Hand-over after the visit to the robot-kit distributor.

They want a small servo pan-tilt mount, sold ready assembled, that aims a camera on classroom robots and hobby vehicles. They expect to sell 100,000 a year.

**Camera:** cased, 28 x 28 mm, 10 mm deep at its sides, 30 g with lens. Its centre of mass is within 15 mm of its back. A lead 3 mm thick leaves at one edge. Users put the camera in and take it out by hand, without tools.

**Movement:** at least 80° to each side, and from straight up to at least 45° below the horizon. A swing from one side to the other should take no more than half a second.

**Room, without camera and leads:**
- through the whole sweep, no more than 85 mm above the mounting face and 70 mm from the pan axis
- looking straight ahead, no wider than 45 mm, because it looks out between two lamps
- no heavier than 45 g

**Mounting:** the robots have four M2 holes on 30 x 26 mm. Users screw the finished mount down from above. It may stand upright, sit on a wall or hang overhead.

**Controller:** their board sends ordinary hobby-servo pulses through three-pin headers at 2.54 mm pitch. It supplies 4.8 to 6 V, and 2 A for the whole mount.

**Surroundings:** indoors, 10 to 40 °C, from heated dry rooms to humid summers. Leads hang loose around it, and children handle it.

**Cost:** no more than 5 euros to build, drives included. They compare prices closely, so this matters as much as the movement.

## Design

**What the camera asks of the two axes**

I start with torque, because 45 g rules out most drives. If the camera's back lies about 8 mm from the tilt axis, its centre of mass is at most 27 mm from that axis. Holding it takes 0.03 kg x 9.81 x 0.027 m = 0.008 N m, and the moving platform adds about 0.001.

Pan carries no weight when the mount stands upright, but on a wall it does. With the tilt axis 28 mm ahead of the pan axis, the camera is up to 55 mm out: 0.03 x 9.81 x 0.055 = 0.016 N m. The tilting parts, about 14 g at 35 mm, add 0.005. The parts that only pan, about 16 g at 10 mm, add 0.002. Pan therefore needs 0.023 N m.

A 9 g hobby servo stalls at 0.118 N m at 4.8 V, and I allow a third of that, 0.04 N m, in steady use. That covers pan 1.7 times and tilt four times. Two 17 g servos would bring the mount to 53 g. Nylon-gear 9 g servos also come with lead, plug, horns and position control at the lowest price, so the cost aim settles it.

For the swing, the inertia about pan is about 0.00011 kg m². Reaching 500°/s (8.7 rad/s) in 0.05 s takes 0.00011 x 8.7 / 0.05 = 0.02 N m. On a wall that makes 0.04 N m for a moment, well under stall. A 160° swing then takes 160/500 + 0.05 = 0.37 s. That is at the servo's free speed. Lifting the camera on a wall slows it to about 500 x (1 − 0.023/0.118) = 400°/s, and the swing takes up to 0.45 s.

**Where the axes go**

The tidy layout puts the tilt axis straight above the pan axis. At full down-tilt, though, the camera's lower edge drops 18 mm below the tilt axis, onto the pan servo, whose top is 34 mm up. The axis would have to rise to 53 mm and the top of the sweep to 84 mm, 1 mm from the limit. I move the tilt axis 27.8 mm forward and set it 45 mm up. The camera then dips in front of the pan servo, and the sweep tops out at 76 mm. The price is the overhang counted above.

On both axes I hold the servo's shaft and let its body turn. A pan servo fixed in the base would make the base a deep box with its own servo seat. Turned upside down in the yoke, it leaves the base a 3 mm plate with a low collar. A tilt servo outside a cheek would add at least 15 mm to the 34 mm yoke, which breaks the 45 mm limit. Under the platform, between the cheeks, it adds nothing. Both leads then move with the head, which free loops allow over half a turn.

**Four mouldings**

100,000 sets a year suits injection moulding: at 30 s a shot, one cavity per piece runs about 830 hours. Folded metal brackets would need separate camera clips and a pivot bush.

I choose PA6. A clip must spring out about 1.04 mm at 10.2 mm height to let the camera past its hook. The strain is 1.5 x 1.4 x 1.04 / 10.2² = 2.1%, or 2.9% if only the 8.7 mm above the foot bend. That is too much for ABS. Moist nylon takes about 3.5% repeatedly but dry nylon only about 2.5%, so the bending must be worked out more closely and the clip thinned if need be. Nylon also runs on itself at the idle pivot and lets screws cut their own threads. In return it swells with moisture, so the clips must not depend on an exact gap.

The yoke is split on its mid-plane. Each half draws along the tilt axis, so its window, pivot features and screw holes need no side cores. The base draws along the pan axis, also in a plain two-plate mould. Only the platform pays for side cores, for its ring and post holes. This is where I save tooling money.

**Holding the pan servo whichever way up**

The cradle sits on the servo's tabs. Upright, the overhang would tip the head forward; overhead, it would drop off. Four claws, two on each half, reach 1.8 mm under the tabs as the halves close. Overhead, about 0.5 N hangs 51 mm ahead of the rear pair, which loads the front pair with 0.5 x 51 / 26 = 1 N. Their 0.05 mm of play over 26 mm lets the head nod by 0.1°.

Servo cases vary from 12 to 12.4 mm in width. The pocket is 12.4 mm wide, and small crush ribs take up the difference at the case's corner posts. Two 2 x 8 tapping screws pull the halves shut on their seam, so their preload does not pass through the servo.

**Taking torque out of the bought horns**

I use the horns that come with the servos, so no 21-tooth spline has to be moulded. In the base, a four-arm horn lies between low ribs with a screw in each arm. Its long arms are trimmed to 9.8 mm to fit the 21.2 mm collar. At stall each screw would see about 0.118 / (4 x 0.0073) = 4 N if the ribs took nothing.

The tilt horn lies in a raised rim on the drive frame. Rim and hub hole narrow to 0.03 mm of play, and two screws draw the horn down into them. At the arm's end, stall gives 0.118 / 0.012 = 10 N, which the rim takes.

On the idle side a ring of 4.9 mm bore on the platform turns on a 4.5 mm peg. The ring stands 0.6 mm off the cheek, so a servo with a slightly low spline does not make it rub.

**Gripping the camera**

The clips stand 28.2 mm apart at the foot and lean in by 3°, to 27.15 mm at the camera's top edge. They press 0.42 mm a side and keep pressing after the plate has swollen. I estimate a few newtons a side at first and about 1 N once the nylon has crept, still to be tested. The hooks reach in 0.6 mm and close with 0.2 mm of room. A slot under each hook lets the mould's core form it from below. Two barbed prongs beside a 3.2 mm notch hold the lead.

**Assembly and service**

The rest of the hardware is six 1.4 x 3, two 2 x 8 and two 2 x 5 tapping screws and two M2 x 4 centre screws. A child's finger can reach the screw ends at the tilt horn and behind the platform's posts. Pointed 1.4 x 4 and 2 x 8 screws would stand out there by about 1 and 3 mm. The 1.4 x 3 and 2 x 5 screws therefore have blunt ends, and with posts 2.5 mm thick they finish within about 0.1 mm of flush.

1. Drive both servos to their settings. Screw the cross horn to the base from below.
2. Screw the arm horn to the drive frame. Put in the pan servo, then the tilt servo, and fit the tilt centre screw.
3. Close the idler frame and drive its two screws. The tilt servo has to be in by now: between closed cheeks it can shift about 2 mm, and its spline needs 2.7 mm.
4. Lower the platform, slide its ring over the peg and screw the servo's tabs to its posts.
5. Press the head onto the base's horn and fit the centre screw from below.

Spline teeth are 17° apart, so the exact zero is trimmed in software. Changing a servo means undoing these steps, and for pan the mount must come off the robot.

**Check against the brief**

- Camera: fit met on size; change by hand, grip and clip life to be tested, also in dry and humid air and at 10 and 40 °C.
- Travel: met, 90° to each side, or at least 81° after trimming the zero by up to half a spline tooth, and from straight up to 60° below the horizon, provided that the board sends pulses over the servos' full range of about 0.5 to 2.4 ms.
- Swing in half a second: to be tested; 0.37 s by calculation upright and up to 0.45 s on a wall, which is a thin margin.
- Sweep: met, 76 mm high and 59 mm from the pan axis.
- Width: met, 39 mm over the peg and the head of the tilt horn's centre screw.
- Mass: met, 37 g.
- Any way up: met, 0.023 N m against 0.04 on pan.
- M2 pattern, from above: met, with a catch. The rear screws are open. Each front one is reached at an end of pan travel with a 3 mm driver leaning about 3°, or upright with the unpowered head turned on to the servo's stop.
- Controller: met, three-way 2.54 mm plugs and, with both servos stalled at 6 V, 2 x 0.7 x 6 / 4.8 = 1.75 A.
- Children and loose leads: not shown; pinching between platform and yoke, and pull and wear on the leads, must be tested.
- Cost: not costed, so the 5 euros aren't shown; prices for servos, mouldings, screws and assembly must be in before release. Standard servos with their own horns, three moulds without side cores and only four screw sizes serve it.

These weak spots stay open. Nylon gear teeth can strip if a child forces the head: that calls for metal gears or a slipping clutch, within the mass and cost limits, unless the distributor agrees to live with it. There is no brake, so the head holds its aim only while driven. I have yet to ask them about both. The pan servo's plain bearing carries the whole overhang, and its wear needs a test. The tab screws bite on only about 2.1 mm of post; at stall each carries 0.118 / 0.0278 = 4 N across its shank, and about 5 N at 6 V. The camera has 3 mm of room between its end stops, and only friction keeps it from sliding there; if the grip test shows that it slides, the stops must move closer.

Before release the blunt screws need a test too: how well they start in the horns' 1 mm holes, and how well they hold in horns and posts.

design.py (build123d, millimetres) builds the pieces and their assembly, and ends with product, the parts list, where each made piece names the folder of its shop programs. Its other words: bodies: what moves as one, the first standing still; joins: how the copies of a body hold; joints: a tree, each at 0 in the pose drawn; couples: gears, screws, belts and cables; cables: drawn only; order: each copy with the way it comes from, and how far; show: about six seconds of the product at work; stands: false if it is held, hung or bolted down; mounted: what a wall, door or bench holds; carries: the load of its use; yearly: how many are made in a year; spec: the ratings, loads, sizes and flows of such a product; drives: what moves each axis; tools: tool points with their payload. Part 1 of 2:

FILE: design.py
"""Mini pan-tilt mount: four nylon mouldings and two 9 g servos. On both axes the servo's shaft is held and its body turns."""
from math import acos, cos, degrees, pi, radians, sin, tan

from build123d import *


PAN = -4  # from the base's long side
TILT = 7  # forward from face up
PAN_TRAVEL, TILT_TRAVEL = 180, 150

# ---- Moulding
DRAFT = 1
SLOPE = tan(radians(DRAFT))
EDGE_R, ROOT_R, CREASE_R = 0.4, 0.4, 1
LEAD_IN = 0.3
EJECTOR_D, SMALL_EJECTOR_D, EJECTOR_DEPTH = 2.8, 2, 0.1

# ---- Screws: diameter, length, head diameter, head height
BRACKET_SCREW = (2, 8, 3.8, 1.66)
TAB_SCREW = (2, 5, 3.8, 1.66)  # tab and arm screws have blunt ends, which fingers can reach
ARM_SCREW = (1.4, 3, 2.7, 1.16)
CENTRE_SCREW = (2, 4, 4, 1.6)
CASE_SCREW = (1, 19, 1.9, 0.6)
BRACKET_PILOT, BRACKET_CLEAR, BRACKET_RECESS = 1.6, 2.3, 4.1
ARM_CLEAR, ARM_RECESS = 1.6, 3.1

# ---- Servo, SG90 size: z = 0 is the underside of its tabs, z is the output's axis, the lead leaves at +x
CASE_L, CASE_W, CASE_R, CASE_WALL = 22.6, 12, 0.8, 0.7
CASE_END = 6  # output axis to the nearer end
CASE_MID = CASE_END - CASE_L / 2
CASE_UP, CASE_DOWN, BOTTOM_H = 7, 15.4, 4.6
CASE_FLOOR = 0.8
CASE_SCREW_PITCH = (20, 9.4)
CASE_POST_R, CASE_SCREW_SINK, CASE_SCREW_CLEAR, CASE_SCREW_RECESS = 1, 0.4, 1.1, 2
PANEL_L, PANEL_W, PANEL_DEPTH = 13, 7.5, 0.15  # oval panel in the bottom cover
TAB_SPAN, TAB_T, TAB_PITCH, TAB_HOLE, TAB_SLIT = 32.2, 2.5, 27.8, 2.3, 1.1
DOME_D, SMALL_DOME_D, DOME_TOP = 11.7, 5.6, 11.1
SPLINE_D, SPLINE_ROOT_D, SPLINE_TEETH, SPLINE_L, SPLINE_TOP = 4.8, 4.3, 21, 3, 14.3
WIRE_D, LEAD_STRAIGHT, LEAD_LIP = 1.2, 3, 0.6
LEAD_Z = BOTTOM_H - CASE_DOWN - WIRE_D / 2 - 0.05

# Gear train from the motor to the output, 261 to 1: pinion's teeth, wheel's teeth, module
STAGES = [(9, 47, 0.2), (10, 38, 0.25), (8, 32, 0.3), (7, 23, 0.4)]
PRESSURE_ANGLE, ADDENDUM, DEDENDUM, PINION_SHIFT, BACKLASH = 20, 0.9, 1.15, 0.4, 0.02
GEAR_LEVELS = [(0.1, 1.7, 3.6), (1.9, 3.3, 6.3), (3.7, 6, 9.5)]  # compound gears: wheel from, wheel to, pinion to
OUTPUT_WHEEL = (6.4, 9.4)
JOURNAL_D, OUTPUT_SHOULDER_D, OUTPUT_THREAD_L = 4.9, 5.6, 4
STOP_RADII, STOP_LUG_ANGLE, STOP_RIB_ANGLE = (3.1, 4.2), 24, 144
PIN_X = -(STAGES[3][0] + STAGES[3][1]) * STAGES[3][2] / 2
MOTOR_X = PIN_X - (STAGES[0][0] + STAGES[0][1]) * STAGES[0][2] / 2
ARBOR_D, RUNNING_PLAY, END_PLAY, PIN_SEAT, ARBOR_BOSS_D = 1.2, 0.06, 0.1, 2, 2.2
MOTOR_D, MOTOR_FLATS, MOTOR_L, MOTOR_BOSS_D, MOTOR_SHAFT_D, MOTOR_TAG_PITCH = 10, 8, 11.5, 3.6, 0.8, 5.6
MOTOR_CRIMP, MOTOR_CRIMP_PITCH = (5, 0.9, 0.2), 4  # two dents in the can locate the magnets
POT_W, POT_H, POT_LEG_X, POT_LEG_PITCH, POT_SHAFT_TOP, POT_FLAT = 8.6, 4.5, -3.4, 2.5, 9, 0.25
TAG_W, TAG_T = 0.8, 0.3  # solder tags
BOARD_X, BOARD_L, BOARD_W, BOARD_T, BOARD_CORNER = -1.2, 11.6, 9.6, 0.8, 1.8
MOTOR_WIRE_D, MOTOR_PAD_X, MOTOR_CAP_H = 0.6, -5.6, 1.5
BOARD_TOP = -CASE_FLOOR - MOTOR_L
PAD_X, PAD_L, CHIP_X, CHIP, CHIP_PITCH = 3, 2, 0.2, (4.9, 3.9, 1.3), 1.27

# Servo plug: three-way socket for 0.64 square pins at 2.54 pitch; x runs from the wires to the nose
PLUG_L, PLUG_W, PLUG_T, PLUG_PITCH, PLUG_PIN = 14.2, 7.9, 2.6, 2.54, 0.64
PLUG_GRIP_L, PLUG_STEP, PLUG_KEY, PLUG_WAY, PLUG_NOSE = 5, 0.2, 0.6, 1.6, 0.8
LATCH_FROM, LATCH_TO, LATCH_W, WINDOW_TO = 5.5, 8.7, 1.1, 10.8
CONTACT_FROM = 3

# ---- Horns, as they come with the servo: z = 0 is the outer face of the arms
HORN_T, HUB_D, HUB_H = 1.5, 7, 4.4
HUB_WEB, SPLINE_PLAY = 1.7, 0.02
HUB_RECESS_D, HUB_RECESS_DEPTH = 4.7, 0.8
HORN_HOLE, HORN_PITCH, HORN_PLAY = 1, 2, 0.15
ARM_L, ARM_END_D, ARM_FIRST_HOLE, ARM_HOLES = 12, 4, 4.3, 5
SHORT_ARM_W, SHORT_ARM_HOLE = 4, 6.8
LONG_ARM_L, LONG_ARM_ROOT_W, LONG_ARM_END_W, LONG_ARM_HOLE = 9.8, 6.6, 4.8, 7.9  # trimmed to fit the collar
CROSS_R = 2
CROSS_SCREWS = [(SHORT_ARM_HOLE, 0), (0, LONG_ARM_HOLE), (-SHORT_ARM_HOLE, 0), (0, -LONG_ARM_HOLE)]

# ---- Base: the origin is on the pan axis, in the mounting face
BASE_L, BASE_W, BASE_T, BASE_R, BASE_EDGE_R = 37, 33, 3, 3, 0.6
BASE_OFFSET = 4
# Mounting holes for M2. The front pair lies under the yoke: at the ends of pan travel a 3 mm driver reaches it leaning by 3 degrees,
# and upright once the unpowered yoke is turned on to the servo's own stop
BASE_PATTERN = (30, 26)
BASE_HOLE, BASE_RECESS, BASE_RECESS_DEPTH = 2.3, 4.3, 1.4
COLLAR_D, COLLAR_WALL, COLLAR_H = 23.4, 1.1, 6.6
RIB_T, RIB_DRAFT, CENTRE_HOLE = 0.9, 4, 6
BASE_EJECTOR_PITCH = (11.8, 10.4)
ARM_SCREW_SEAT = 1.4  # heads lie within the plate

# ---- Frames: the origin is on the pan axis, in the cradle's underside
CRADLE_Z = BASE_T + HUB_WEB + SPLINE_TOP  # the cradle sits on the pan servo's tabs, and its four claws hook under them
CRADLE_L, CRADLE_HALF_W, CRADLE_H, CRADLE_R = 36, 9.6, 9.8, 1.6
CRADLE_FRONT, CRADLE_REAR = CASE_MID - CRADLE_L / 2, CASE_MID + CRADLE_L / 2
FRAME_T, CHEEK_Y, DECK_Y = 2, 17, 11.6
CHEEK_IN = CHEEK_Y - FRAME_T
LEDGE_Y, LEDGE_Z = DECK_Y + FRAME_T / 2, CRADLE_H - FRAME_T
TILT_X, TILT_Z = -27.8, 26
TIP_R, THROAT_R = 5.1, 1.2
KNEE, KNEE_R = (-13, 29.3), 3
WINDOW_FRONT, WINDOW_BOTTOM, WINDOW_TOP, WINDOW_TIP, WINDOW_R = -17.9, 13, 22.4, -1, 0.9
BEVEL_L, BEVEL_H = 2.5, 1.5
GUSSET_PITCH, GUSSET_T, GUSSET_H = 14.8, 1.3, 2.6
LIP_T, TAB_SLOT_L, TAB_SLOT_H, CRADLE_WALL = 0.9, 32.8, 2.9, 1.7
POCKET_L, POCKET_Y = CASE_L + 0.3, CASE_W / 2 + 0.2  # for an SG90 case, which is 12 to 12.4 wide
CRUSH_RIB_W, CRUSH = 0.8, 0.03  # ribs on the pocket's sides press on the case's corner posts; a wider case flattens them
CLAW_W, CLAW_T, CLAW_REACH, CLAW_BEVEL, TAB_PLAY = 3, 1.2, 2, 1, 0.05  # the claws keep the head on the pan servo, whichever way up it is mounted
CLAW_H, CLAW_Y = TAB_T + TAB_PLAY + CLAW_T, POCKET_Y + CLAW_T
FRAME_SCREW_PITCH, FRAME_SCREW_Z = 29.2, 6.5
FRAME_SCREW_SEAT, FRAME_PILOT_DEPTH = 3, 7.5
SPIGOT_D, SPIGOT_H, SPIGOT_PLAY = 3.4, 0.9, 0.3  # the play is across and at the tip, so that the halves seat on their seam
FRAME_SCREWS = [(CASE_MID + side * FRAME_SCREW_PITCH / 2, FRAME_SCREW_Z) for side in (-1, 1)]
CHEEK_EJECTORS = [(-20.4, 17.5), (-13, 25.6), (0.3, 15.5)]
POCKET_EJECTOR_PITCH = 15
RIM_T, RIM_H = 0.7, 1.8
HORN_SEAT_PLAY, HORN_SEAT_DRAFT = 0.03, 4  # rim and hub hole narrow to this play where the tilt horn seats
ARM_SCREW_HOLES = [ARM_FIRST_HOLE + k * HORN_PITCH for k in (1, 3)]
ARM_SCREW_SINK = 0.6
PEG_D, PEG_L = 4.5, 2.6
PEG_CORE_D, PEG_CORE_DEPTH = 2.2, 2.6

# ---- Platform: the origin is on the tilt axis, z is the way that the camera looks
TAB_Y = CHEEK_Y + HORN_T - HUB_WEB - SPLINE_TOP  # the face that the tilt servo's tabs bear on
PLATE_L, PLATE_W, PLATE_T, PLATE_FRONT, PLATE_UNDER = 38.5, 35.2, 2, -8.8, 6.2
PLATE_REAR, PLATE_TOP = PLATE_FRONT + PLATE_L, PLATE_UNDER + PLATE_T
PLATE_R, NOSE_W, NOSE_R, SHOULDER_X, SHOULDER_R = 7.5, 26.4, 1, 0.7, 3
PIVOT_PLAY, SIDE_PLAY = 0.4, 0.6  # the ring runs on the peg, nylon on nylon, and clears the cheek even with a servo whose spline is 0.3 low
LUG_IN, LUG_T, LUG_END, RING_D, RING_BORE = CHEEK_Y + SIDE_PLAY, 1.8, 15, 8.6, PEG_D + PIVOT_PLAY
POST_T, POST_R, POST_FOOT = 2.5, 2.2, 26  # the tab screws cut their thread right through and end about flush behind
POST_X = [-CASE_MID + side * TAB_PITCH / 2 for side in (-1, 1)]
CAMERA_W, CAMERA_H = 28, 10  # the clips take a cased 28 x 28 FPV camera, 10 deep at its sides
CLIP_LEAN, HOOK_ROOM = 3, 0.2  # their inner faces lean in and press on it, also once the nylon has swollen, and the hooks close with room over it
HOOK, HOOK_H, HOOK_LAND, CLIP_TIP, SLOT_W = 0.6, 2.2, 0.5, 0.8, 2.8
CLIP_X, CLIP_W, CLIP_GAP, CLIP_T, CLIP_H, CLIP_FOOT = 11.8, 15, CAMERA_W + 0.2, 1.3, CAMERA_H + HOOK_ROOM + HOOK_H, 1.5
STOP_T, STOP_H, STOP_BEVEL = 1.2, 2.9, 0.5
REAR_STOP_X, REAR_STOP_W = 28.2, 14.8
FRONT_STOP_X, FRONT_STOP_Y, FRONT_STOP_W = -4.2, 3.3, 6.6
NOTCH_Y, NOTCH_W, NOTCH_L = -8.2, 3.2, 4.2
PRONG_X, PRONG_T, PRONG_W, PRONG_H, BARB, BARB_H = -7.2, 1.6, 2.2, 4.2, 0.5, 1.7
PLATE_EJECTORS = [(24.5, -10.5), (-2, 9), (-1, -9), (12, 7)]


def polar(radius, angle):
    return radius * cos(radians(angle)), radius * sin(radians(angle))


def across(y):
    """The plane of a side view at y; its normal points to -y."""
    return Plane.XZ.offset(-y)


def corners(sketch, *points):
    return [sketch.vertices().sort_by_distance((*point, 0))[0] for point in points]


def touch_angle(centre, radius, point, side):
    """Where a line from the point touches the circle, as an angle about its centre."""
    way = Vector(*point) - Vector(*centre)
    return Vector(1, 0).get_signed_angle(way, Vector(0, 0, 1)) + side * degrees(acos(radius / way.length))


def on_circle(centre, radius, angle):
    return tuple(c + p for c, p in zip(centre, polar(radius, angle)))


# ======== Outlines that horns and brackets share


def teardrop(grow=0.0):
    hub, end = HUB_D / 2 + grow, ARM_END_D / 2 + grow
    angle = degrees(acos((hub - end) / ARM_L))
    with BuildSketch() as sketch:
        with BuildLine():
            head = ThreePointArc(polar(hub, angle), (-hub, 0), polar(hub, -angle))
            tail = ThreePointArc(on_circle((ARM_L, 0), end, -angle), (ARM_L + end, 0), on_circle((ARM_L, 0), end, angle))
            Line(head @ 1, tail @ 0)
            Line(tail @ 1, head @ 0)
        make_face()
    return sketch.sketch


def cross(grow=0.0, reach=LONG_ARM_L, short=SHORT_ARM_HOLE):
    root = LONG_ARM_ROOT_W / 2 + grow
    end = root - (LONG_ARM_ROOT_W - LONG_ARM_END_W) / 2 * reach / LONG_ARM_L
    with BuildSketch() as sketch:
        Polygon((root, 0), (end, reach), (-end, reach), (-root, 0), (-end, -reach), (end, -reach), align=None)
        SlotCenterToCenter(2 * short, SHORT_ARM_W + 2 * grow)
        fillet(sketch.vertices().sort_by_distance((0, 0, 0))[:4], CROSS_R - grow)
    return sketch.sketch


def spline(grow=0.0):
    """The 21-tooth, 4.8 spline of 9 g servos."""
    step = 360 / SPLINE_TEETH
    flanks = [(SPLINE_ROOT_D, -0.5), (SPLINE_D, -0.1), (SPLINE_D, 0.1)]
    with BuildSketch() as sketch:
        Polygon(*[polar(d / 2 + grow, (k + part) * step) for k in range(SPLINE_TEETH) for d, part in flanks], align=None)
    return sketch.sketch


# ======== Base


def make_base():
    bore = COLLAR_D / 2 - COLLAR_WALL
    with BuildPart() as base:
        with BuildSketch():
            with Locations((BASE_OFFSET, 0)):
                RectangleRounded(BASE_L, BASE_W, BASE_R)
        extrude(amount=BASE_T, taper=DRAFT)
        fillet(base.edges().group_by(Axis.Z)[-1], BASE_EDGE_R)
        # Collar
        with BuildSketch(Plane.XZ):
            lean, top = COLLAR_H * SLOPE, BASE_T + COLLAR_H
            Polygon((bore, BASE_T), (COLLAR_D / 2, BASE_T), (COLLAR_D / 2 - lean, top), (bore + lean, top), align=None)
        revolve(axis=Axis.Z)
        rings = base.edges(Select.LAST).filter_by(GeomType.CIRCLE).group_by(Axis.Z)
        fillet(rings[0] + rings[-1], LEAD_IN)
        # Four ribs hold the cross horn against turning
        with BuildSketch(Plane.XY.offset(BASE_T)):
            add(cross(HORN_PLAY + RIB_T, COLLAR_D, COLLAR_D))
            add(cross(HORN_PLAY, COLLAR_D, COLLAR_D), mode=Mode.SUBTRACT)
            Circle(bore + COLLAR_WALL / 2, mode=Mode.INTERSECT)
        extrude(amount=HORN_T, taper=RIB_DRAFT)
        with Locations((BASE_OFFSET, 0, BASE_T)):
            with GridLocations(*BASE_PATTERN, 2, 2):
                CounterBoreHole(BASE_HOLE / 2, BASE_RECESS / 2, BASE_RECESS_DEPTH)
        # The horn's five screws go in from below
        with Locations(-Plane.XY):
            Hole(CENTRE_HOLE / 2)
            with Locations(*CROSS_SCREWS):
                CounterBoreHole(ARM_CLEAR / 2, ARM_RECESS / 2, ARM_SCREW_SEAT, BASE_T)
        with BuildSketch(Plane.XY.offset(BASE_T)):
            with GridLocations(*BASE_EJECTOR_PITCH, 2, 2):
                Circle(EJECTOR_D / 2)
        extrude(amount=-EJECTOR_DEPTH, mode=Mode.SUBTRACT)
    return base.part


# ======== Frames


def frame_outline():
    tip = (TILT_X, TILT_Z)
    throat = (CRADLE_FRONT, TILT_Z - TIP_R)
    with BuildSketch() as sketch:
        with BuildLine():
            nose = ThreePointArc(on_circle(tip, TIP_R, touch_angle(tip, TIP_R, KNEE, 1)), on_circle(tip, TIP_R, 180), on_circle(tip, TIP_R, 270))
            Polyline(nose @ 1, throat, (CRADLE_FRONT, 0), (CRADLE_REAR, 0), (CRADLE_REAR, CRADLE_H), KNEE, nose @ 0)
        make_face()
        fillet(corners(sketch, (CRADLE_FRONT, 0), (CRADLE_REAR, 0)), CRADLE_R)
        fillet(corners(sketch, throat), THROAT_R)
        fillet(corners(sketch, KNEE), KNEE_R)
    return sketch.sketch


def frame_inside(reach):
    """The room beside a frame's inner faces, from the front: seam, deck, wing and cheek."""
    creases = [(-DECK_Y, CRADLE_H), (-CHEEK_IN, CRADLE_H + CHEEK_IN - DECK_Y)]
    with BuildSketch() as sketch:
        Polygon((0, -reach), (reach, -reach), (reach, reach), (-CHEEK_IN, reach), *creases[::-1], (0, CRADLE_H - DECK_Y * SLOPE), align=None)
        fillet(corners(sketch, *creases), CREASE_R)
    return sketch.sketch


def frame_hollow():
    """What is taken from a half cradle on the servo's side."""
    with BuildPart() as hollow:
        with BuildSketch(across(-POCKET_Y)):
            with Locations((CASE_MID, -CLAW_H - 1)):
                Rectangle(POCKET_L, CLAW_H + CRADLE_H + 2, align=(Align.CENTER, Align.MIN))
        extrude(amount=-POCKET_Y, taper=-DRAFT)
        fillet(hollow.edges().group_by(Axis.Y)[0].group_by(Axis.Z)[1], ROOT_R)
        # Crush ribs, which the coring leaves standing on the lip and on the ledge
        with BuildSketch():
            with Locations((CASE_MID, 0)):
                with GridLocations(CASE_SCREW_PITCH[0], 0, 2, 1):
                    Polygon((-CRUSH_RIB_W / 2, -POCKET_Y), (CRUSH_RIB_W / 2, -POCKET_Y), (0, CRUSH - CASE_W / 2), align=None)
        extrude(amount=CRADLE_H + 2, both=True, mode=Mode.SUBTRACT)
        with BuildSketch(across(0)) as pocket:
            with Locations((CASE_MID, LIP_T)):
                Rectangle(TAB_SLOT_L, TAB_SLOT_H, align=(Align.CENTER, Align.MIN))
                Rectangle(CASE_L - 2 * ROOT_R, LEDGE_Z - LIP_T, align=(Align.CENTER, Align.MIN))
            fillet(pocket.vertices(), ROOT_R)
        extrude(amount=CRADLE_HALF_W - CRADLE_WALL, taper=DRAFT)
        # Four ejectors push the cradle off its core, the outer two right under the frame screws' pins
        with BuildSketch(across(CRADLE_WALL - CRADLE_HALF_W)):
            with Locations(*[(x, LIP_T + TAB_SLOT_H / 2) for x, _ in FRAME_SCREWS]):
                Circle(SMALL_EJECTOR_D / 2)
            with Locations((CASE_MID, (LIP_T + LEDGE_Z) / 2)):
                with GridLocations(POCKET_EJECTOR_PITCH, 0, 2, 1):
                    Circle(EJECTOR_D / 2)
        extrude(amount=EJECTOR_DEPTH)
        # Bevel under the pan lead
        with BuildSketch(across(0)):
            fall = BEVEL_H / BEVEL_L
            Polygon((CRADLE_REAR - BEVEL_L - 1, CRADLE_H + fall), (CRADLE_REAR + 1, CRADLE_H - BEVEL_H - fall), (CRADLE_REAR + 1, CRADLE_H + fall), align=None)
        extrude(amount=DECK_Y, taper=DRAFT)
    return hollow.part


def claw_block(depth):
    """The drafted outside that a frame's two claws share, from the seam to that depth."""
    with BuildPart() as block:
        with BuildSketch(across(0)):
            with Locations((CASE_MID, -CLAW_H)):
                Rectangle(POCKET_L + 2 * CLAW_W, CLAW_H + LIP_T / 2, align=(Align.CENTER, Align.MIN))
        extrude(amount=depth, taper=DRAFT)
    return block.part


def frame_claws():
    """Under each end of the half cradle: a flat seat on the servo's tab, a wall past its edge, and a lip beneath it."""
    tip, lip = CLAW_REACH - POCKET_Y, -TAB_T - TAB_PLAY
    with BuildPart() as claws:
        add(claw_block(CLAW_Y))
        chamfer(claws.edges().group_by(Axis.Y)[0].sort_by(Axis.Z)[0], CLAW_BEVEL)
        with BuildSketch(Plane.YZ) as mouth:
            Polygon((0, 0), (-POCKET_Y, 0), (-POCKET_Y, lip), (tip, lip - CLAW_REACH * SLOPE), (tip, -CLAW_H - 1), (0, -CLAW_H - 1), align=None)
            chamfer(corners(mouth, (tip, lip)), LEAD_IN)
        extrude(amount=CRADLE_L, both=True, mode=Mode.SUBTRACT)
        with BuildSketch(across(ROOT_R - POCKET_Y)):
            with Locations((CASE_MID, 0)):
                Rectangle(POCKET_L, CRADLE_H)
        extrude(amount=CLAW_Y, taper=-DRAFT, mode=Mode.SUBTRACT)
    return claws.part


def frame_half():
    """Half cradle, wing and cheek on the -y side, as both frames have them."""
    low, high = -1, TILT_Z + TIP_R + 1
    rise = (KNEE[1] - CRADLE_H) / (CRADLE_REAR - KNEE[0])
    with BuildPart() as half:
        with BuildSketch(across(0)):
            add(frame_outline())
        extrude(amount=CHEEK_Y + 1, taper=DRAFT)
        with BuildSketch(Plane.YZ):
            wing = [(-CHEEK_Y, LEDGE_Z + CHEEK_Y - LEDGE_Y), (-LEDGE_Y, LEDGE_Z), (-CRADLE_HALF_W, LEDGE_Z - (LEDGE_Y - CRADLE_HALF_W) * SLOPE)]
            Polygon((0, low), (0, high), (-CHEEK_Y, high), *wing, (-CRADLE_HALF_W, low), align=None)
            add(frame_inside(high + 1), mode=Mode.SUBTRACT)
        extrude(amount=CRADLE_L, both=True, mode=Mode.INTERSECT)
        with BuildSketch(across(-CHEEK_Y)) as window:
            Polygon((WINDOW_FRONT, WINDOW_BOTTOM), (WINDOW_TIP, WINDOW_BOTTOM), (WINDOW_TIP - (WINDOW_TOP - WINDOW_BOTTOM) / rise, WINDOW_TOP), (WINDOW_FRONT, WINDOW_TOP), align=None)
            fillet(window.vertices(), WINDOW_R)
        extrude(amount=-2 * FRAME_T, taper=DRAFT, mode=Mode.SUBTRACT)
        # Outer edges are rounded; the inner ones lie on the parting line
        cheek = half.faces().sort_by(Axis.Y)[0]
        side = half.faces().filter_by(Axis.Y).sort_by(Axis.Z)[0:2].sort_by(Axis.Y)[0]
        rounded = cheek.outer_wire().edges().sort_by(Axis.Z)[1:] + cheek.inner_wires()[0].edges() + side.edges().sort_by(Axis.Z)[:-1]
        fillet(rounded, EDGE_R)
        add(frame_claws())
        add(frame_hollow(), mode=Mode.SUBTRACT)
        for x in (CASE_MID - GUSSET_PITCH / 2, CASE_MID + GUSSET_PITCH / 2):
            with BuildSketch(Plane.YZ.offset(x)):
                Polygon((-CRADLE_HALF_W, LEDGE_Z - GUSSET_H), (-CRADLE_HALF_W, LEDGE_Z), (-LEDGE_Y, LEDGE_Z), align=None)
            extrude(amount=GUSSET_T / 2, both=True)
        with BuildSketch(across(-CHEEK_IN)):
            with Locations(*CHEEK_EJECTORS):
                Circle(EJECTOR_D / 2)
        extrude(amount=EJECTOR_DEPTH, mode=Mode.SUBTRACT)
    return half.part


def make_idler_frame():
    with BuildPart() as frame:
        add(frame_half())
        # Peg for the platform's ring, cored from the inside
        with BuildSketch(across(-CHEEK_Y)):
            with Locations((TILT_X, TILT_Z)):
                Circle(PEG_D / 2)
        extrude(amount=PEG_L)
        chamfer(frame.edges().group_by(Axis.Y)[0], LEAD_IN)
        with BuildSketch(across(-CHEEK_IN)):
            with Locations((TILT_X, TILT_Z)):
                Circle(PEG_CORE_D / 2)
        extrude(amount=PEG_CORE_DEPTH, taper=DRAFT, mode=Mode.SUBTRACT)
        # Frame screws: recess for the head, hole, and seat for the drive frame's spigot
        with BuildSketch(across(-FRAME_SCREW_SEAT)):
            with Locations(*FRAME_SCREWS):
                Circle(BRACKET_RECESS / 2)
        extrude(amount=CHEEK_Y, taper=-DRAFT / 2, mode=Mode.SUBTRACT)
        with Locations(-across(0)):
            with Locations(*[(x, -z) for x, z in FRAME_SCREWS]):
                CounterBoreHole(BRACKET_CLEAR / 2, (SPIGOT_D + SPIGOT_PLAY) / 2, SPIGOT_H + SPIGOT_PLAY, FRAME_SCREW_SEAT)
    return frame.part


def make_drive_frame():
    with BuildPart() as frame:
        add(mirror(frame_half(), Plane.XZ, mode=Mode.PRIVATE))
        # Rim round the tilt horn, and the hole for its hub; two screws draw the horn down into the rim's taper, which takes the torque
        with BuildSketch(across(CHEEK_Y)):
            with Locations((TILT_X, TILT_Z)):
                add(teardrop(HORN_PLAY + RIM_T))
        extrude(amount=-RIM_H)
        with BuildSketch(across(CHEEK_Y)):
            with Locations((TILT_X, TILT_Z)):
                add(teardrop(HORN_SEAT_PLAY))
        extrude(amount=-RIM_H, taper=-HORN_SEAT_DRAFT, mode=Mode.SUBTRACT)
        fillet(frame.edges().group_by(Axis.Y)[-1], RIM_T / 3)
        with Locations(across(CHEEK_IN)):
            with Locations((TILT_X, TILT_Z)):
                seat = HUB_D / 2 + HORN_SEAT_PLAY
                Cone(seat, seat + FRAME_T * tan(radians(HORN_SEAT_DRAFT)), FRAME_T, align=(Align.CENTER, Align.CENTER, Align.MAX), mode=Mode.SUBTRACT)
            with Locations(*[(TILT_X + x, TILT_Z) for x in ARM_SCREW_HOLES]):
                CounterBoreHole(ARM_CLEAR / 2, ARM_RECESS / 2, ARM_SCREW_SINK, FRAME_T)
        # Spigots locate the idler frame; the frame screws cut their thread in them
        with BuildSketch(across(0)):
            with Locations(*FRAME_SCREWS):
                Circle(SPIGOT_D / 2)
        extrude(amount=SPIGOT_H)
        with Locations(across(-SPIGOT_H)):
            with Locations(*FRAME_SCREWS):
                lean = FRAME_PILOT_DEPTH / 2 * tan(radians(DRAFT / 2))
                Cone(BRACKET_PILOT / 2 - lean, BRACKET_PILOT / 2 + lean, FRAME_PILOT_DEPTH, align=(Align.CENTER, Align.CENTER, Align.MAX), mode=Mode.SUBTRACT)
        chamfer(frame.faces().group_by(Axis.Y)[0].edges(), LEAD_IN)
    return frame.part


# ======== Platform


def lug_outline():
    shoulder, heel = (SHOULDER_X, PLATE_UNDER), (LUG_END, PLATE_UNDER)
    front, back = touch_angle((0, 0), RING_D / 2, shoulder, 1), touch_angle((0, 0), RING_D / 2, heel, -1)
    with BuildSketch() as sketch:
        with BuildLine():
            ring = ThreePointArc(polar(RING_D / 2, front), (0, -RING_D / 2), polar(RING_D / 2, back))
            Polyline(ring @ 1, heel, shoulder, ring @ 0)
        make_face()
    return sketch.sketch


def post_outline(x, foot_from, foot_to):
    front, back = (foot_from, PLATE_UNDER), (foot_to, PLATE_UNDER)
    with BuildSketch() as sketch:
        with BuildLine():
            end = ThreePointArc(on_circle((x, 0), POST_R, touch_angle((x, 0), POST_R, front, 1)), (x, -POST_R), on_circle((x, 0), POST_R, touch_angle((x, 0), POST_R, back, -1)))
            Polyline(end @ 1, back, front, end @ 0)
        make_face()
    return sketch.sketch


def plate_outline():
    side, nose, lug = PLATE_W / 2, NOSE_W / 2, LUG_IN + LUG_T
    with BuildSketch() as sketch:
        Polygon((PLATE_FRONT, -nose), (SHOULDER_X, -nose), (SHOULDER_X, -lug), (LUG_END, -lug), (LUG_END + 2 * (lug - side), -side), (PLATE_REAR, -side),
                (PLATE_REAR, side), (SHOULDER_X, side), (SHOULDER_X, nose), (PLATE_FRONT, nose), align=None)
        fillet(corners(sketch, (PLATE_REAR, -side), (PLATE_REAR, side)), PLATE_R)
        fillet(corners(sketch, (SHOULDER_X, side)), SHOULDER_R)
        fillet(corners(sketch, (PLATE_FRONT, -nose), (PLATE_FRONT, nose), (SHOULDER_X, nose), (SHOULDER_X, -nose)), NOSE_R)
    return sketch.sketch


def clip_section():
    """One clip from the front, as (y, z). Its back has the usual draft and its inner face leans in further; the core reaches its hook through the slot."""
    root, top = CLIP_GAP / 2, PLATE_TOP + CLIP_H
    under = top - HOOK_H
    inner, outer = root - (under - PLATE_TOP) * tan(radians(CLIP_LEAN)), root + CLIP_T - CLIP_H * SLOPE
    return [(root, PLATE_TOP), (root + CLIP_T + CLIP_FOOT, PLATE_TOP), (root + CLIP_T, PLATE_TOP + CLIP_FOOT), (outer, top), (outer - CLIP_TIP, top),
            (inner - HOOK, under + HOOK_LAND), (inner - HOOK, under), (inner, under)]


def make_platform():
    post_foot = POST_R + PLATE_UNDER * SLOPE
    with BuildPart() as clips:
        with BuildSketch(Plane.YZ.offset(CLIP_X)) as section:
            Polygon(*clip_section(), align=None)
            fillet(section.vertices().group_by(Axis.Y)[-1], EDGE_R)
            mirror(about=Plane.YZ)
        extrude(amount=CLIP_W, both=True)
        with BuildSketch(Plane.XY.offset(PLATE_TOP)):
            with Locations((CLIP_X, 0)):
                Rectangle(CLIP_W, PLATE_W)
        extrude(amount=CLIP_H + 1, taper=DRAFT / 2, mode=Mode.INTERSECT)
    with BuildPart() as platform:
        with BuildSketch(Plane.XY.offset(PLATE_UNDER)):
            add(plate_outline())
        extrude(amount=PLATE_T)
        fillet(platform.edges().group_by(Axis.Z)[-1], EDGE_R)
        # Slots under the hooks, and the notch for the camera's lead
        with BuildSketch(Plane.XY.offset(PLATE_UNDER)):
            with Locations((CLIP_X, 0)):
                with GridLocations(0, CLIP_GAP - SLOT_W, 1, 2):
                    Rectangle(CLIP_W, SLOT_W)
            with Locations((PLATE_FRONT, NOTCH_Y)):
                SlotOverall(2 * NOTCH_L, NOTCH_W)
        extrude(amount=PLATE_T, mode=Mode.SUBTRACT)
        add(clips.part)
        with BuildSketch(Plane.XY.offset(PLATE_TOP)):
            with Locations((REAR_STOP_X, 0)):
                Rectangle(STOP_T, REAR_STOP_W)
            with Locations((FRONT_STOP_X, FRONT_STOP_Y)):
                Rectangle(STOP_T, FRONT_STOP_W)
        extrude(amount=STOP_H, taper=DRAFT)
        crests = platform.edges(Select.LAST).group_by(Axis.Z)[-1].filter_by(Axis.Y).sort_by(Axis.X)
        chamfer(crests[1:3], STOP_BEVEL)
        # Two barbed prongs keep the lead in the notch
        for side in (-1, 1):
            with BuildSketch(Plane.YZ.offset(PRONG_X)):
                gap, barb = NOTCH_W / 2, PRONG_H - BARB_H
                prong = [(gap, 0), (gap + PRONG_W, 0), (gap + PRONG_W / 2, PRONG_H), (gap, PRONG_H), (gap - BARB, barb + HOOK_LAND), (gap - BARB, barb), (gap - barb * SLOPE, barb)]
                Polygon(*[(NOTCH_Y + side * y, PLATE_TOP + z) for y, z in prong[::side]], align=None)
            extrude(amount=PRONG_T / 2, both=True)
        # Ring lug and the two posts for the servo's tabs
        with BuildSketch(across(-LUG_IN)):
            add(lug_outline())
            Circle(RING_BORE / 2, mode=Mode.SUBTRACT)
        extrude(amount=LUG_T)
        with BuildSketch(across(TAB_Y)):
            add(post_outline(POST_X[0], POST_X[0] - post_foot, POST_X[0] + post_foot))
            add(post_outline(POST_X[1], POST_X[1] - post_foot, POST_FOOT))
            Polygon((POST_X[0] - post_foot, PLATE_UNDER), (PLATE_FRONT, PLATE_UNDER), (PLATE_FRONT, PLATE_TOP - EDGE_R), align=None)
        extrude(amount=POST_T)
        with Locations(-across(TAB_Y)):
            with Locations(*[(x, 0) for x in POST_X]):
                CounterSinkHole(BRACKET_PILOT / 2, TAB_SCREW[0] / 2, POST_T, 90)
        # Draft on the lug's inner face and the posts' backs
        with BuildSketch(Plane.YZ):
            drop = PLATE_UNDER + RING_D / 2
            Polygon((-LUG_IN, PLATE_UNDER), (-LUG_IN - drop * SLOPE, -RING_D / 2), (TAB_Y - POST_T + drop * SLOPE, -RING_D / 2), (TAB_Y - POST_T, PLATE_UNDER), align=None)
        extrude(amount=PLATE_L, both=True, mode=Mode.SUBTRACT)
        fillet(platform.edges().sort_by_distance(((POST_X[1] + POST_FOOT) / 2, TAB_Y - POST_T, PLATE_UNDER))[0], ROOT_R)
        with BuildSketch(Plane.XY.offset(PLATE_UNDER)):
            with Locations(*PLATE_EJECTORS):
                Circle(EJECTOR_D / 2)
        extrude(amount=EJECTOR_DEPTH, mode=Mode.SUBTRACT)
    return platform.part


# ======== Horns and screws (bought)


def horn(arms, holes):
    with BuildPart() as part:
        with BuildSketch():
            add(arms)
            with Locations(*holes):
                Circle(HORN_HOLE / 2, mode=Mode.SUBTRACT)
        extrude(amount=HORN_T)
        with BuildSketch(Plane.XY.offset(HORN_T)):
            Circle(HUB_D / 2)
        extrude(amount=HUB_H - HORN_T)
        chamfer(part.edges().group_by(Axis.Z)[-1], LEAD_IN)
        with BuildSketch(Plane.XY.offset(HUB_WEB)):
            add(spline(SPLINE_PLAY))
        extrude(amount=HUB_H, mode=Mode.SUBTRACT)
        with Locations(-Plane.XY):
            CounterBoreHole(BRACKET_CLEAR / 2, HUB_RECESS_D / 2, HUB_RECESS_DEPTH)
    return part.part


def make_cross_horn():
    inner = [tuple(Vector(*hole) - Vector(*hole).normalized() * HORN_PITCH)[:2] for hole in CROSS_SCREWS]
    return horn(cross(), CROSS_SCREWS + inner)


def make_arm_horn():
    return horn(teardrop(), [(ARM_FIRST_HOLE + k * HORN_PITCH, 0) for k in range(ARM_HOLES)])


def pan_head_screw(d, length, head_d, head_h, pointed):
    """Origin under the head, shank along -z."""
    tip = [(0.1 * d, -length), (d / 2, 0.8 * d - length)] if pointed else [(0.38 * d, -length), (d / 2, 0.12 * d - length)]
    with BuildPart() as screw:
        with BuildSketch(Plane.XZ) as half:
            Polygon((0, -length), *tip, (d / 2, 0), (head_d / 2, 0), (head_d / 2, head_h), (0, head_h), align=None)
            fillet(corners(half, (head_d / 2, head_h)), head_h / 2)
        revolve(axis=Axis.Z)
        with BuildSketch(Plane.XY.offset(head_h)):
            Rectangle(0.55 * head_d, 0.14 * head_d)
            Rectangle(0.14 * head_d, 0.55 * head_d)
        extrude(amount=-0.6 * head_h, mode=Mode.SUBTRACT)
    return screw.part


def make_bracket_screw():
    return pan_head_screw(*BRACKET_SCREW, pointed=True)


def make_tab_screw():
    return pan_head_screw(*TAB_SCREW, pointed=False)


def make_arm_screw():
    return pan_head_screw(*ARM_SCREW, pointed=False)


def make_centre_screw():
    return pan_head_screw(*CENTRE_SCREW, pointed=False)


def make_case_screw():
    return pan_head_screw(*CASE_SCREW, pointed=False)


# ======== Servo (bought whole; its works show through the tinted case)

CASE_SCREWS = [(CASE_MID + i * CASE_SCREW_PITCH[0] / 2, j * CASE_SCREW_PITCH[1] / 2) for i in (-1, 1) for j in (-1, 1)]
DOME_ROOF = DOME_TOP - CASE_FLOOR


def case_outline():
    with BuildSketch() as sketch:
        with Locations((CASE_MID, 0)):
            RectangleRounded(CASE_L, CASE_W, CASE_R)
    return sketch.sketch


def case_room():
    with BuildSketch() as sketch:
        with Locations((CASE_MID, 0)):
            Rectangle(CASE_L - 2 * CASE_WALL, CASE_W - 2 * CASE_WALL)
        with Locations(*CASE_SCREWS):
            Circle(CASE_POST_R, mode=Mode.SUBTRACT)
    return sketch.sketch


def domes(wall=0.0):
    with BuildSketch() as sketch:
        Circle(DOME_D / 2 - wall)
        with Locations((PIN_X, 0)):
            Circle(SMALL_DOME_D / 2 - wall)
    return sketch.sketch


def stop_sector(middle, angle):
    with BuildSketch() as sketch:
        with BuildLine():
            inner, outer = (CenterArc((0, 0), r, middle - angle / 2, angle) for r in STOP_RADII)
            Line(inner @ 0, outer @ 0)
            Line(inner @ 1, outer @ 1)
        make_face()
    return sketch.sketch


def make_gear_cover():
    with BuildPart() as cover:
        extrude(case_outline(), amount=CASE_UP)
        fillet(cover.edges().group_by(Axis.Z)[-1], LEAD_IN / 3)
        with BuildSketch():
            with Locations((CASE_MID, 0)):
                RectangleRounded(TAB_SPAN, CASE_W, CASE_R)
                with GridLocations(TAB_PITCH, 0, 2, 1):
                    Circle(TAB_HOLE / 2, mode=Mode.SUBTRACT)
                with GridLocations(TAB_SPAN, 0, 2, 1):
                    Rectangle(TAB_SPAN - TAB_PITCH, TAB_SLIT, mode=Mode.SUBTRACT)
        extrude(amount=TAB_T)
        extrude(domes(), amount=DOME_TOP)
        fillet(cover.edges().group_by(Axis.Z)[-1], LEAD_IN)
        extrude(case_room(), amount=CASE_UP - CASE_FLOOR, mode=Mode.SUBTRACT)
        extrude(domes(CASE_WALL), amount=DOME_ROOF, mode=Mode.SUBTRACT)
        # Rib that the output gear's lug meets beyond each end of travel, and the seat of the gear pin
        with BuildSketch(Plane.XY.offset(DOME_ROOF)):
            add(stop_sector(180, STOP_RIB_ANGLE))
            with Locations((PIN_X, 0)):
                Circle(ARBOR_BOSS_D / 2)
        extrude(amount=GEAR_LEVELS[2][2] + END_PLAY - DOME_ROOF)
        with Locations((0, 0, DOME_TOP)):
            Hole((JOURNAL_D + RUNNING_PLAY) / 2)
        with Locations(-Plane.XY):
            with Locations((PIN_X, 0)):
                Hole(ARBOR_D / 2, DOME_ROOF + LEAD_IN)
            with Locations(*CASE_SCREWS):
                Hole(CASE_SCREW[0] / 2, CASE_SCREW[1] - CASE_DOWN + 1)
    return cover.part


def motor_outline():
    with BuildSketch() as sketch:
        with Locations((MOTOR_X, 0)):
            Circle(MOTOR_D / 2)
            Rectangle(MOTOR_FLATS, MOTOR_D + 1, mode=Mode.INTERSECT)
    return sketch.sketch


def make_middle_case():
    height = CASE_DOWN - BOTTOM_H
    with BuildPart() as case:
        extrude(case_outline(), amount=-height)
        with BuildSketch(Plane.XY.offset(-CASE_FLOOR)):
            add(case_room())
            with Locations((MOTOR_X + MOTOR_FLATS / 2, 0)):
                Rectangle(CASE_WALL, CASE_W, align=(Align.MIN, Align.CENTER), mode=Mode.SUBTRACT)  # partition beside the motor
        extrude(amount=-height, mode=Mode.SUBTRACT)
        with Locations((PIN_X, 0)):
            Cylinder(ARBOR_BOSS_D / 2, PIN_SEAT + CASE_FLOOR, align=(Align.CENTER, Align.CENTER, Align.MAX))
            Hole(ARBOR_D / 2, PIN_SEAT)
        Cylinder(ARBOR_BOSS_D / 2, GEAR_LEVELS[1][0] - END_PLAY, align=(Align.CENTER, Align.CENTER, Align.MIN))
        Hole((ARBOR_D + RUNNING_PLAY) / 2)
        with Locations((MOTOR_X, 0)):
            Hole(MOTOR_BOSS_D / 2)
        with Locations(*CASE_SCREWS):
            Hole(CASE_SCREW_CLEAR / 2)
    return case.part


def make_bottom_cover():
    with BuildPart() as cover:
        with BuildSketch(Plane.XY.offset(-CASE_DOWN)):
            add(case_outline())
        extrude(amount=BOTTOM_H)
        fillet(cover.edges().group_by(Axis.Z)[0], LEAD_IN / 2)
        with BuildSketch(Plane.XY.offset(CASE_FLOOR - CASE_DOWN)):
            add(case_room())
        extrude(amount=BOTTOM_H, mode=Mode.SUBTRACT)
        # Notch for the lead, and the lip that it leaves over
        notch_w, notch_h = 3 * WIRE_D + 0.3, WIRE_D + 0.4
        with Locations((CASE_END, 0, LEAD_Z + 0.1)):
            Box(3 * CASE_WALL, notch_w, notch_h, mode=Mode.SUBTRACT)
            with Locations((0, 0, -notch_h / 2)):
                Box(LEAD_LIP, notch_w, LEAD_LIP, align=(Align.MIN, Align.CENTER, Align.MAX))
        with Locations(-Plane.XY.offset(-CASE_DOWN)):
            with Locations(*CASE_SCREWS):
                CounterBoreHole(CASE_SCREW_CLEAR / 2, CASE_SCREW_RECESS / 2, CASE_SCREW_SINK)
        with BuildSketch(Plane.XY.offset(-CASE_DOWN)):
            with Locations((CASE_MID, 0)):
                Ellipse(PANEL_L / 2, PANEL_W / 2)
        extrude(amount=PANEL_DEPTH, mode=Mode.SUBTRACT)
    return cover.part


def gear_outline(teeth, module, shift):
    """Involute teeth, the first on +x."""
    pitch, alpha = module * teeth / 2, radians(PRESSURE_ANGLE)
    base, tip, root = pitch * cos(alpha), pitch + module * (ADDENDUM + shift), pitch - module * (DEDENDUM - shift)
    start = max(base, root)

    def flank(radius, middle, side):
        roll = acos(base / max(radius, base))
        half = (pi / 2 + 2 * shift * tan(alpha) - BACKLASH / module) / teeth + tan(alpha) - alpha - tan(roll) + roll
        return polar(radius, middle + side * degrees(half))

    with BuildSketch() as sketch:
        with BuildLine():
            for k in range(teeth):
                middle = k * 360 / teeth
                for side in (-1, 1):
                    ThreePointArc(*[flank(r, middle, side) for r in (start, (start + tip) / 2, tip)])
                    if root < base:
                        Line(flank(root, middle, side), flank(base, middle, side))
                Line(flank(tip, middle, -1), flank(tip, middle, 1))
                Line(flank(root, middle, 1), flank(root, middle + 360 / teeth, -1))
        make_face()
    return sketch.sketch


def pinion_outline(stage):
    return gear_outline(STAGES[stage][0], STAGES[stage][2], PINION_SHIFT)


def wheel_outline(stage):
    return gear_outline(STAGES[stage][1], STAGES[stage][2], -PINION_SHIFT)


def compound_gear(stage):
    low, middle, high = GEAR_LEVELS[stage]
    with BuildPart() as gear:
        with BuildSketch(Plane.XY.offset(low)):
            add(wheel_outline(stage))
        extrude(amount=middle - low)
        with BuildSketch(Plane.XY.offset(middle)):
            add(pinion_outline(stage + 1))
        extrude(amount=high - middle)
        Hole((ARBOR_D + RUNNING_PLAY) / 2)
    return gear.part


def make_first_gear():
    return compound_gear(0)


def make_second_gear():
    return compound_gear(1)


def make_third_gear():
    return compound_gear(2)


def make_motor_pinion():
    with BuildPart() as pinion:
        with BuildSketch(Plane.XY.offset(GEAR_LEVELS[0][0])):
            add(pinion_outline(0))
            Circle(MOTOR_SHAFT_D / 2, mode=Mode.SUBTRACT)
        extrude(amount=GEAR_LEVELS[1][0])
    return pinion.part


def flatted_arbor():
    with BuildSketch() as sketch:
        Circle(ARBOR_D / 2)
        with Locations((ARBOR_D - POT_FLAT, 0)):
            Rectangle(ARBOR_D, ARBOR_D, mode=Mode.SUBTRACT)
    return sketch.sketch


def make_output_gear():
    low, high = OUTPUT_WHEEL
    with BuildPart() as gear:
        with BuildSketch(Plane.XY.offset(low)):
            add(wheel_outline(3))
        extrude(amount=high - low)
        with BuildSketch(Plane.XY.offset(high)):
            Circle(OUTPUT_SHOULDER_D / 2)
            add(stop_sector(0, STOP_LUG_ANGLE))
        extrude(amount=DOME_ROOF - RUNNING_PLAY - high)
        with BuildSketch(Plane.XY.offset(high)):
            Circle(JOURNAL_D / 2)
        extrude(amount=SPLINE_TOP - SPLINE_L - high)
        with BuildSketch(Plane.XY.offset(SPLINE_TOP - SPLINE_L)):
            add(spline())
        extrude(amount=SPLINE_L)
        with BuildSketch(Plane.XZ):  # lead-in for the horn
            Polygon((SPLINE_D / 2 - LEAD_IN, SPLINE_TOP), (SPLINE_D / 2 + LEAD_IN, SPLINE_TOP - 2 * LEAD_IN), (SPLINE_D / 2 + LEAD_IN, SPLINE_TOP), align=None)
        revolve(axis=Axis.Z, mode=Mode.SUBTRACT)
        with Locations((0, 0, SPLINE_TOP)):
            Hole(CENTRE_SCREW[0] / 2, OUTPUT_THREAD_L)
        extrude(flatted_arbor(), amount=POT_SHAFT_TOP, mode=Mode.SUBTRACT)
    return gear.part

def make_gear_pin():
    with BuildPart() as pin:
        with BuildSketch(Plane.XY.offset(-PIN_SEAT)):
            Circle(ARBOR_D / 2)
        extrude(amount=PIN_SEAT + DOME_ROOF + LEAD_IN)
    return pin.part


MOTOR_TAGS = [(MOTOR_X, side * MOTOR_TAG_PITCH / 2) for side in (-1, 1)]
POT_LEGS = [(POT_LEG_X, k * POT_LEG_PITCH) for k in (-1, 0, 1)]


def make_motor():
    with BuildPart() as motor:
        with BuildSketch(Plane.XY.offset(BOARD_TOP + MOTOR_CAP_H)):
            add(motor_outline())
        extrude(amount=MOTOR_L - MOTOR_CAP_H)
        fillet(motor.edges().group_by(Axis.Z)[-1], EDGE_R)
        with BuildSketch(Plane.YZ.offset(MOTOR_X - MOTOR_FLATS / 2)):
            with Locations((0, BOARD_TOP + (MOTOR_CAP_H + MOTOR_L) / 2)):
                with GridLocations(MOTOR_CRIMP_PITCH, 0, 2, 1):
                    SlotOverall(*MOTOR_CRIMP[:2], rotation=90)
        extrude(amount=MOTOR_CRIMP[2], mode=Mode.SUBTRACT)
        with Locations((MOTOR_X, 0)):
            Cylinder(MOTOR_BOSS_D / 2, CASE_FLOOR, align=(Align.CENTER, Align.CENTER, Align.MAX))
            Hole((MOTOR_SHAFT_D + RUNNING_PLAY) / 2)
    return motor.part


def make_motor_cap():
    """Brush holder with the rear bearing and two solder tags."""
    with BuildPart() as cap:
        with BuildSketch(Plane.XY.offset(BOARD_TOP)):
            add(motor_outline())
        extrude(amount=MOTOR_CAP_H)
        with BuildSketch(Plane.XY.offset(BOARD_TOP)):
            with Locations((MOTOR_X, 0)):
                Circle(MOTOR_BOSS_D / 2)
        extrude(amount=-BOARD_T)
        with BuildSketch(Plane.XY.offset(BOARD_TOP)):
            with Locations(*MOTOR_TAGS):
                Rectangle(TAG_T, TAG_W)
        extrude(amount=-2 * BOARD_T - TAG_T)
        with Locations((MOTOR_X, 0)):
            Hole((MOTOR_SHAFT_D + RUNNING_PLAY) / 2, MOTOR_L)
    return cap.part


def make_motor_shaft():
    with BuildPart() as shaft:
        with BuildSketch(Plane.XY.offset(RUNNING_PLAY - MOTOR_L)):
            Circle(MOTOR_SHAFT_D / 2)
        extrude(amount=MOTOR_L + GEAR_LEVELS[1][0])
    return shaft.part


def make_potentiometer():
    with BuildPart() as pot:
        with BuildSketch(Plane.XY.offset(-CASE_FLOOR)):
            RectangleRounded(POT_W, POT_W, POT_W / 4)
        extrude(amount=-POT_H)
        Hole((ARBOR_D + RUNNING_PLAY) / 2, POT_H)
        with BuildSketch(Plane.XY.offset(-CASE_FLOOR - POT_H)):
            with Locations(*POT_LEGS):
                Rectangle(TAG_T, TAG_W)
        extrude(amount=POT_H - MOTOR_L - 2 * BOARD_T)
    return pot.part


def make_potentiometer_shaft():
    with BuildPart() as shaft:
        with BuildSketch(Plane.XY.offset(RUNNING_PLAY - POT_H)):
            Circle(ARBOR_D / 2)
        extrude(amount=POT_H + OUTPUT_WHEEL[0] - RUNNING_PLAY)
        extrude(flatted_arbor(), amount=POT_SHAFT_TOP)
    return shaft.part


def make_servo_board():
    with BuildPart() as board:
        with BuildSketch(Plane.XY.offset(BOARD_TOP)) as outline:
            with Locations((BOARD_X, 0)):
                Rectangle(BOARD_L, BOARD_W)
            chamfer(outline.vertices().group_by(Axis.X)[-1], BOARD_CORNER)
            with Locations(*POT_LEGS):
                Rectangle(TAG_T, TAG_W, mode=Mode.SUBTRACT)
        extrude(amount=-BOARD_T)
        # Solder pads for the lead's three cores
        with BuildSketch(Plane.XY.offset(BOARD_TOP)):
            with Locations((PAD_X, 0)):
                with GridLocations(0, WIRE_D, 1, 3):
                    Rectangle(PAD_L, TAG_W)
        extrude(amount=LEAD_Z - WIRE_D / 2 - BOARD_TOP)
        # Solder pads for the motor's two wires
        with BuildSketch(Plane.XY.offset(BOARD_TOP - BOARD_T)):
            with Locations(*[(MOTOR_PAD_X, y) for _, y in MOTOR_TAGS]):
                Circle(TAG_W)
        extrude(amount=-TAG_T)
    return board.part


def make_servo_chip():
    """Pulse comparator and H-bridge in an SOP-8 package."""
    with BuildPart() as chip:
        with BuildSketch(Plane.XY.offset(BOARD_TOP - BOARD_T)):
            Rectangle(*CHIP[:2])
        extrude(amount=-CHIP[2])
        with BuildSketch(Plane.XY.offset(BOARD_TOP - BOARD_T)):
            with GridLocations(CHIP_PITCH, 0, 4, 1):
                Rectangle(TAG_W / 2, CHIP[1] + 2)
        extrude(amount=-TAG_T)
    return chip.part


def make_plug_housing():
    with BuildPart() as plug:
        with BuildSketch(Plane.YZ):
            Rectangle(PLUG_W + PLUG_STEP, PLUG_T + PLUG_STEP)
        extrude(amount=PLUG_GRIP_L)
        with BuildSketch(Plane.YZ) as nose:
            with Locations((0, PLUG_STEP / 2)):
                Rectangle(PLUG_W, PLUG_T)
            chamfer(nose.vertices().group_by(Axis.Y)[0], PLUG_KEY)  # two bevels key the plug
        extrude(amount=PLUG_L)
        for size, length in ((PLUG_WAY, PLUG_L - PLUG_NOSE), (PLUG_PIN + 0.4, PLUG_L)):
            with BuildSketch(Plane.YZ):
                with GridLocations(PLUG_PITCH, 0, 3, 1):
                    Rectangle(size, size)
            extrude(amount=length, mode=Mode.SUBTRACT)
        # A latch and a window over each contact
        with BuildSketch():
            with GridLocations(0, PLUG_PITCH, 1, 3):
                with Locations((LATCH_FROM, 0)):
                    Rectangle(WINDOW_TO - LATCH_FROM, PLUG_WAY, align=(Align.MIN, Align.CENTER))
                    Rectangle(LATCH_TO - LATCH_FROM, LATCH_W, align=(Align.MIN, Align.CENTER), mode=Mode.SUBTRACT)
        extrude(amount=PLUG_T, mode=Mode.SUBTRACT)
    return plug.part


def make_plug_contact():
    with BuildPart() as contact:
        with BuildSketch(Plane.YZ.offset(CONTACT_FROM)):
            Rectangle(PLUG_WAY, PLUG_WAY)
            Rectangle(PLUG_PIN, PLUG_PIN, mode=Mode.SUBTRACT)
        extrude(amount=PLUG_L - PLUG_NOSE - CONTACT_FROM)
        with Locations((LATCH_TO, 0, PLUG_WAY / 2)):
            Box(WINDOW_TO - LATCH_TO, LATCH_W, TAG_T, align=(Align.MIN, Align.CENTER, Align.MIN))  # the latch catches behind this
    return contact.part


# ======== Places

YOKE = Rot(0, 0, PAN) * Pos(0, 0, CRADLE_Z)
PLATFORM = YOKE * Pos(TILT_X, 0, TILT_Z) * Rot(0, -TILT, 0)
SERVOS = [YOKE * Rot(180, 0, 0), PLATFORM * Plane((0, TAB_Y, 0), x_dir=(-1, 0, 0), z_dir=(0, 1, 0)).location]  # pan, tilt
CROSS_HORN = Pos(0, 0, BASE_T)
ARM_HORN = YOKE * across(CHEEK_Y + HORN_T).location * Pos(TILT_X, TILT_Z)
TILT_HORN_TEETH = 15  # the tilt horn is set so many spline teeth round, for mid travel
OUTPUT_ANGLES = [PAN, 180 + TILT - TILT_HORN_TEETH * 360 / SPLINE_TEETH]
GEAR_X = [MOTOR_X, PIN_X, 0, PIN_X, 0]  # motor pinion, three compound gears, output gear


def gear_places(index):
    """One gear of the train in both servos, turned so that its teeth mesh."""
    places = []
    for servo, angle in zip(SERVOS, OUTPUT_ANGLES):
        for stage in range(len(STAGES) - 1, index - 1, -1):
            pinion, wheel, _ = STAGES[stage]
            toward = 0 if GEAR_X[stage] > GEAR_X[stage + 1] else 180
            angle = toward + 180 - 180 / pinion - (angle - toward) * wheel / pinion
        places.append(servo * Pos(GEAR_X[index], 0, 0) * Rot(0, 0, angle % 360))
    return places


PLUG_Z = (PLUG_T + PLUG_STEP) / 2
PLUGS = [Pos(-45, 122, PLUG_Z) * Rot(0, 0, 201) * Rot(180, 0, 0), Pos(-89, 108, PLUG_Z) * Rot(0, 0, -6)]
# The leads hang in free loops: body, place, and roll of the ribbon (0: flat, signal core on the right; 90: on edge, signal core on top)
LEAD_PATHS = [
    [("yoke", (27, 3, 29), 80), ("base", (51, 32, 25), 90), ("base", (62, 64, 20), 90), ("base", (38, 102, 14), 90), ("base", (-5, 126, 7), 75), ("base", (-33, 125, 2.5), 25)],
    [("yoke", (-55, -18, 51), 90), ("base", (-79, -32, 63), 90), ("base", (-94, -14, 56), 90), ("base", (-101, 47, 31), 90), ("base", (-104, 93, 12), 110), ("base", (-98, 106, 5), 150)],
]

if __name__ == "__main__":
    bracket_screw, tab_screw, arm_screw, centre_screw, case_screw = make_bracket_screw(), make_tab_screw(), make_arm_screw(), make_centre_screw(), make_case_screw()
    gear_cover, middle_case, bottom_cover = make_gear_cover(), make_middle_case(), make_bottom_cover()
    motor, motor_cap, motor_shaft, motor_pinion, gear_pin = make_motor(), make_motor_cap(), make_motor_shaft(), make_motor_pinion(), make_gear_pin()
    first_gear, second_gear, third_gear, output_gear = make_first_gear(), make_second_gear(), make_third_gear(), make_output_gear()
    potentiometer, potentiometer_shaft = make_potentiometer(), make_potentiometer_shaft()
    servo_board, servo_chip, plug_housing, plug_contact = make_servo_board(), make_servo_chip(), make_plug_housing(), make_plug_contact()
    assembly = Compound(children=[
        Location() * make_base(),  # Base-1
        YOKE * make_drive_frame(),  # Drive frame-1
        YOKE * make_idler_frame(),  # Idler frame-1
        PLATFORM * make_platform(),  # Platform-1
        CROSS_HORN * make_cross_horn(),  # Cross horn-1
        ARM_HORN * make_arm_horn(),  # Arm horn-1
        *[Pos(x, y, ARM_SCREW_SEAT) * Rot(180, 0, 0) * arm_screw for x, y in CROSS_SCREWS],  # Arm screw
        *[YOKE * across(CHEEK_IN + ARM_SCREW_SINK).location * Pos(TILT_X + x, TILT_Z) * arm_screw for x in ARM_SCREW_HOLES],  # Arm screw
        *[place * Pos(0, 0, HUB_RECESS_DEPTH) * Rot(180, 0, 0) * centre_screw for place in (CROSS_HORN, ARM_HORN)],  # Centre screw
        *[YOKE * across(-FRAME_SCREW_SEAT).location * Pos(x, z) * bracket_screw for x, z in FRAME_SCREWS],  # Bracket screw
        *[SERVOS[1] * Pos(-x, 0, TAB_T) * tab_screw for x in POST_X],  # Tab screw
        *[servo * gear_cover for servo in SERVOS],  # Servo gear cover
        *[servo * middle_case for servo in SERVOS],  # Servo middle case
        *[servo * bottom_cover for servo in SERVOS],  # Servo bottom cover
        *[servo * Pos(x, y, CASE_SCREW_SINK - CASE_DOWN) * Rot(180, 0, 0) * case_screw for servo in SERVOS for x, y in CASE_SCREWS],  # Servo case screw
        *[servo * motor for servo in SERVOS],  # Servo motor
        *[servo * motor_cap for servo in SERVOS],  # Servo motor cap
        *[place * motor_shaft for place in gear_places(0)],  # Servo motor shaft
        *[place * motor_pinion for place in gear_places(0)],  # Servo pinion
        *[place * first_gear for place in gear_places(1)],  # Servo first gear
        *[place * second_gear for place in gear_places(2)],  # Servo second gear
        *[place * third_gear for place in gear_places(3)],  # Servo third gear
        *[place * output_gear for place in gear_places(4)],  # Servo output gear
        *[servo * Pos(PIN_X, 0, 0) * gear_pin for servo in SERVOS],  # Servo gear pin
        *[servo * potentiometer for servo in SERVOS],  # Servo potentiometer
        *[place * potentiometer_shaft for place in gear_places(4)],  # Servo potentiometer shaft
        *[servo * servo_board for servo in SERVOS],  # Servo board
        *[servo * Pos(CHIP_X, 0, 0) * servo_chip for servo in SERVOS],  # Servo chip
        *[place * plug_housing for place in PLUGS],  # Plug housing
        *[place * Pos(0, k * PLUG_PITCH, 0) * plug_contact for place in PLUGS for k in (-1, 0, 1)],  # Plug contact
    ])


def point(place, *at):
    return [round(v, 4) for v in (place * Pos(*at)).position]


def way(place, *direction):
    return [round(v, 6) for v in (place * Pos(*direction)).position - place.position]


SERVO = "hobby servo micro 9 g, SG90 size, nylon gears, 4.8 V 0.7 A, 0.118 N m"
PLUG = "servo plug, 3-way keyed socket, 2.54 mm pitch, 3 A"
TINT = "clear #0424e8 plastic"
CORE_FINISHES = ["#ffa21e plastic", "#e0421e plastic", "#8c4a32 plastic"]  # signal, supply, ground
SERVO_FIXED = ["Servo gear cover", "Servo middle case", "Servo bottom cover", "Servo motor", "Servo motor cap", "Servo gear pin", "Servo potentiometer", "Servo board", "Servo chip"]
SERVO_OUTPUT = ["Servo output gear", "Servo potentiometer shaft"]
SERVO_TRAIN = {"motor": ["Servo pinion", "Servo motor shaft"], "first gear": ["Servo first gear"], "second gear": ["Servo second gear"], "third gear": ["Servo third gear"]}
AXES = [(1, "pan", "yoke"), (2, "tilt", "platform")]  # servo, joint, the body that carries the servo's case


def copies(names, n):
    return [f"{name}-{n}" for name in names]


def servo_case(n):
    return copies(SERVO_FIXED, n) + [f"Servo case screw-{4 * n - k}" for k in range(4)]


def whole_servo(n):
    return servo_case(n) + copies(SERVO_OUTPUT, n) + [copy for names in SERVO_TRAIN.values() for copy in copies(names, n)]


def whole_plug(n):
    return [f"Plug housing-{n}"] + [f"Plug contact-{3 * n - k}" for k in range(3)]
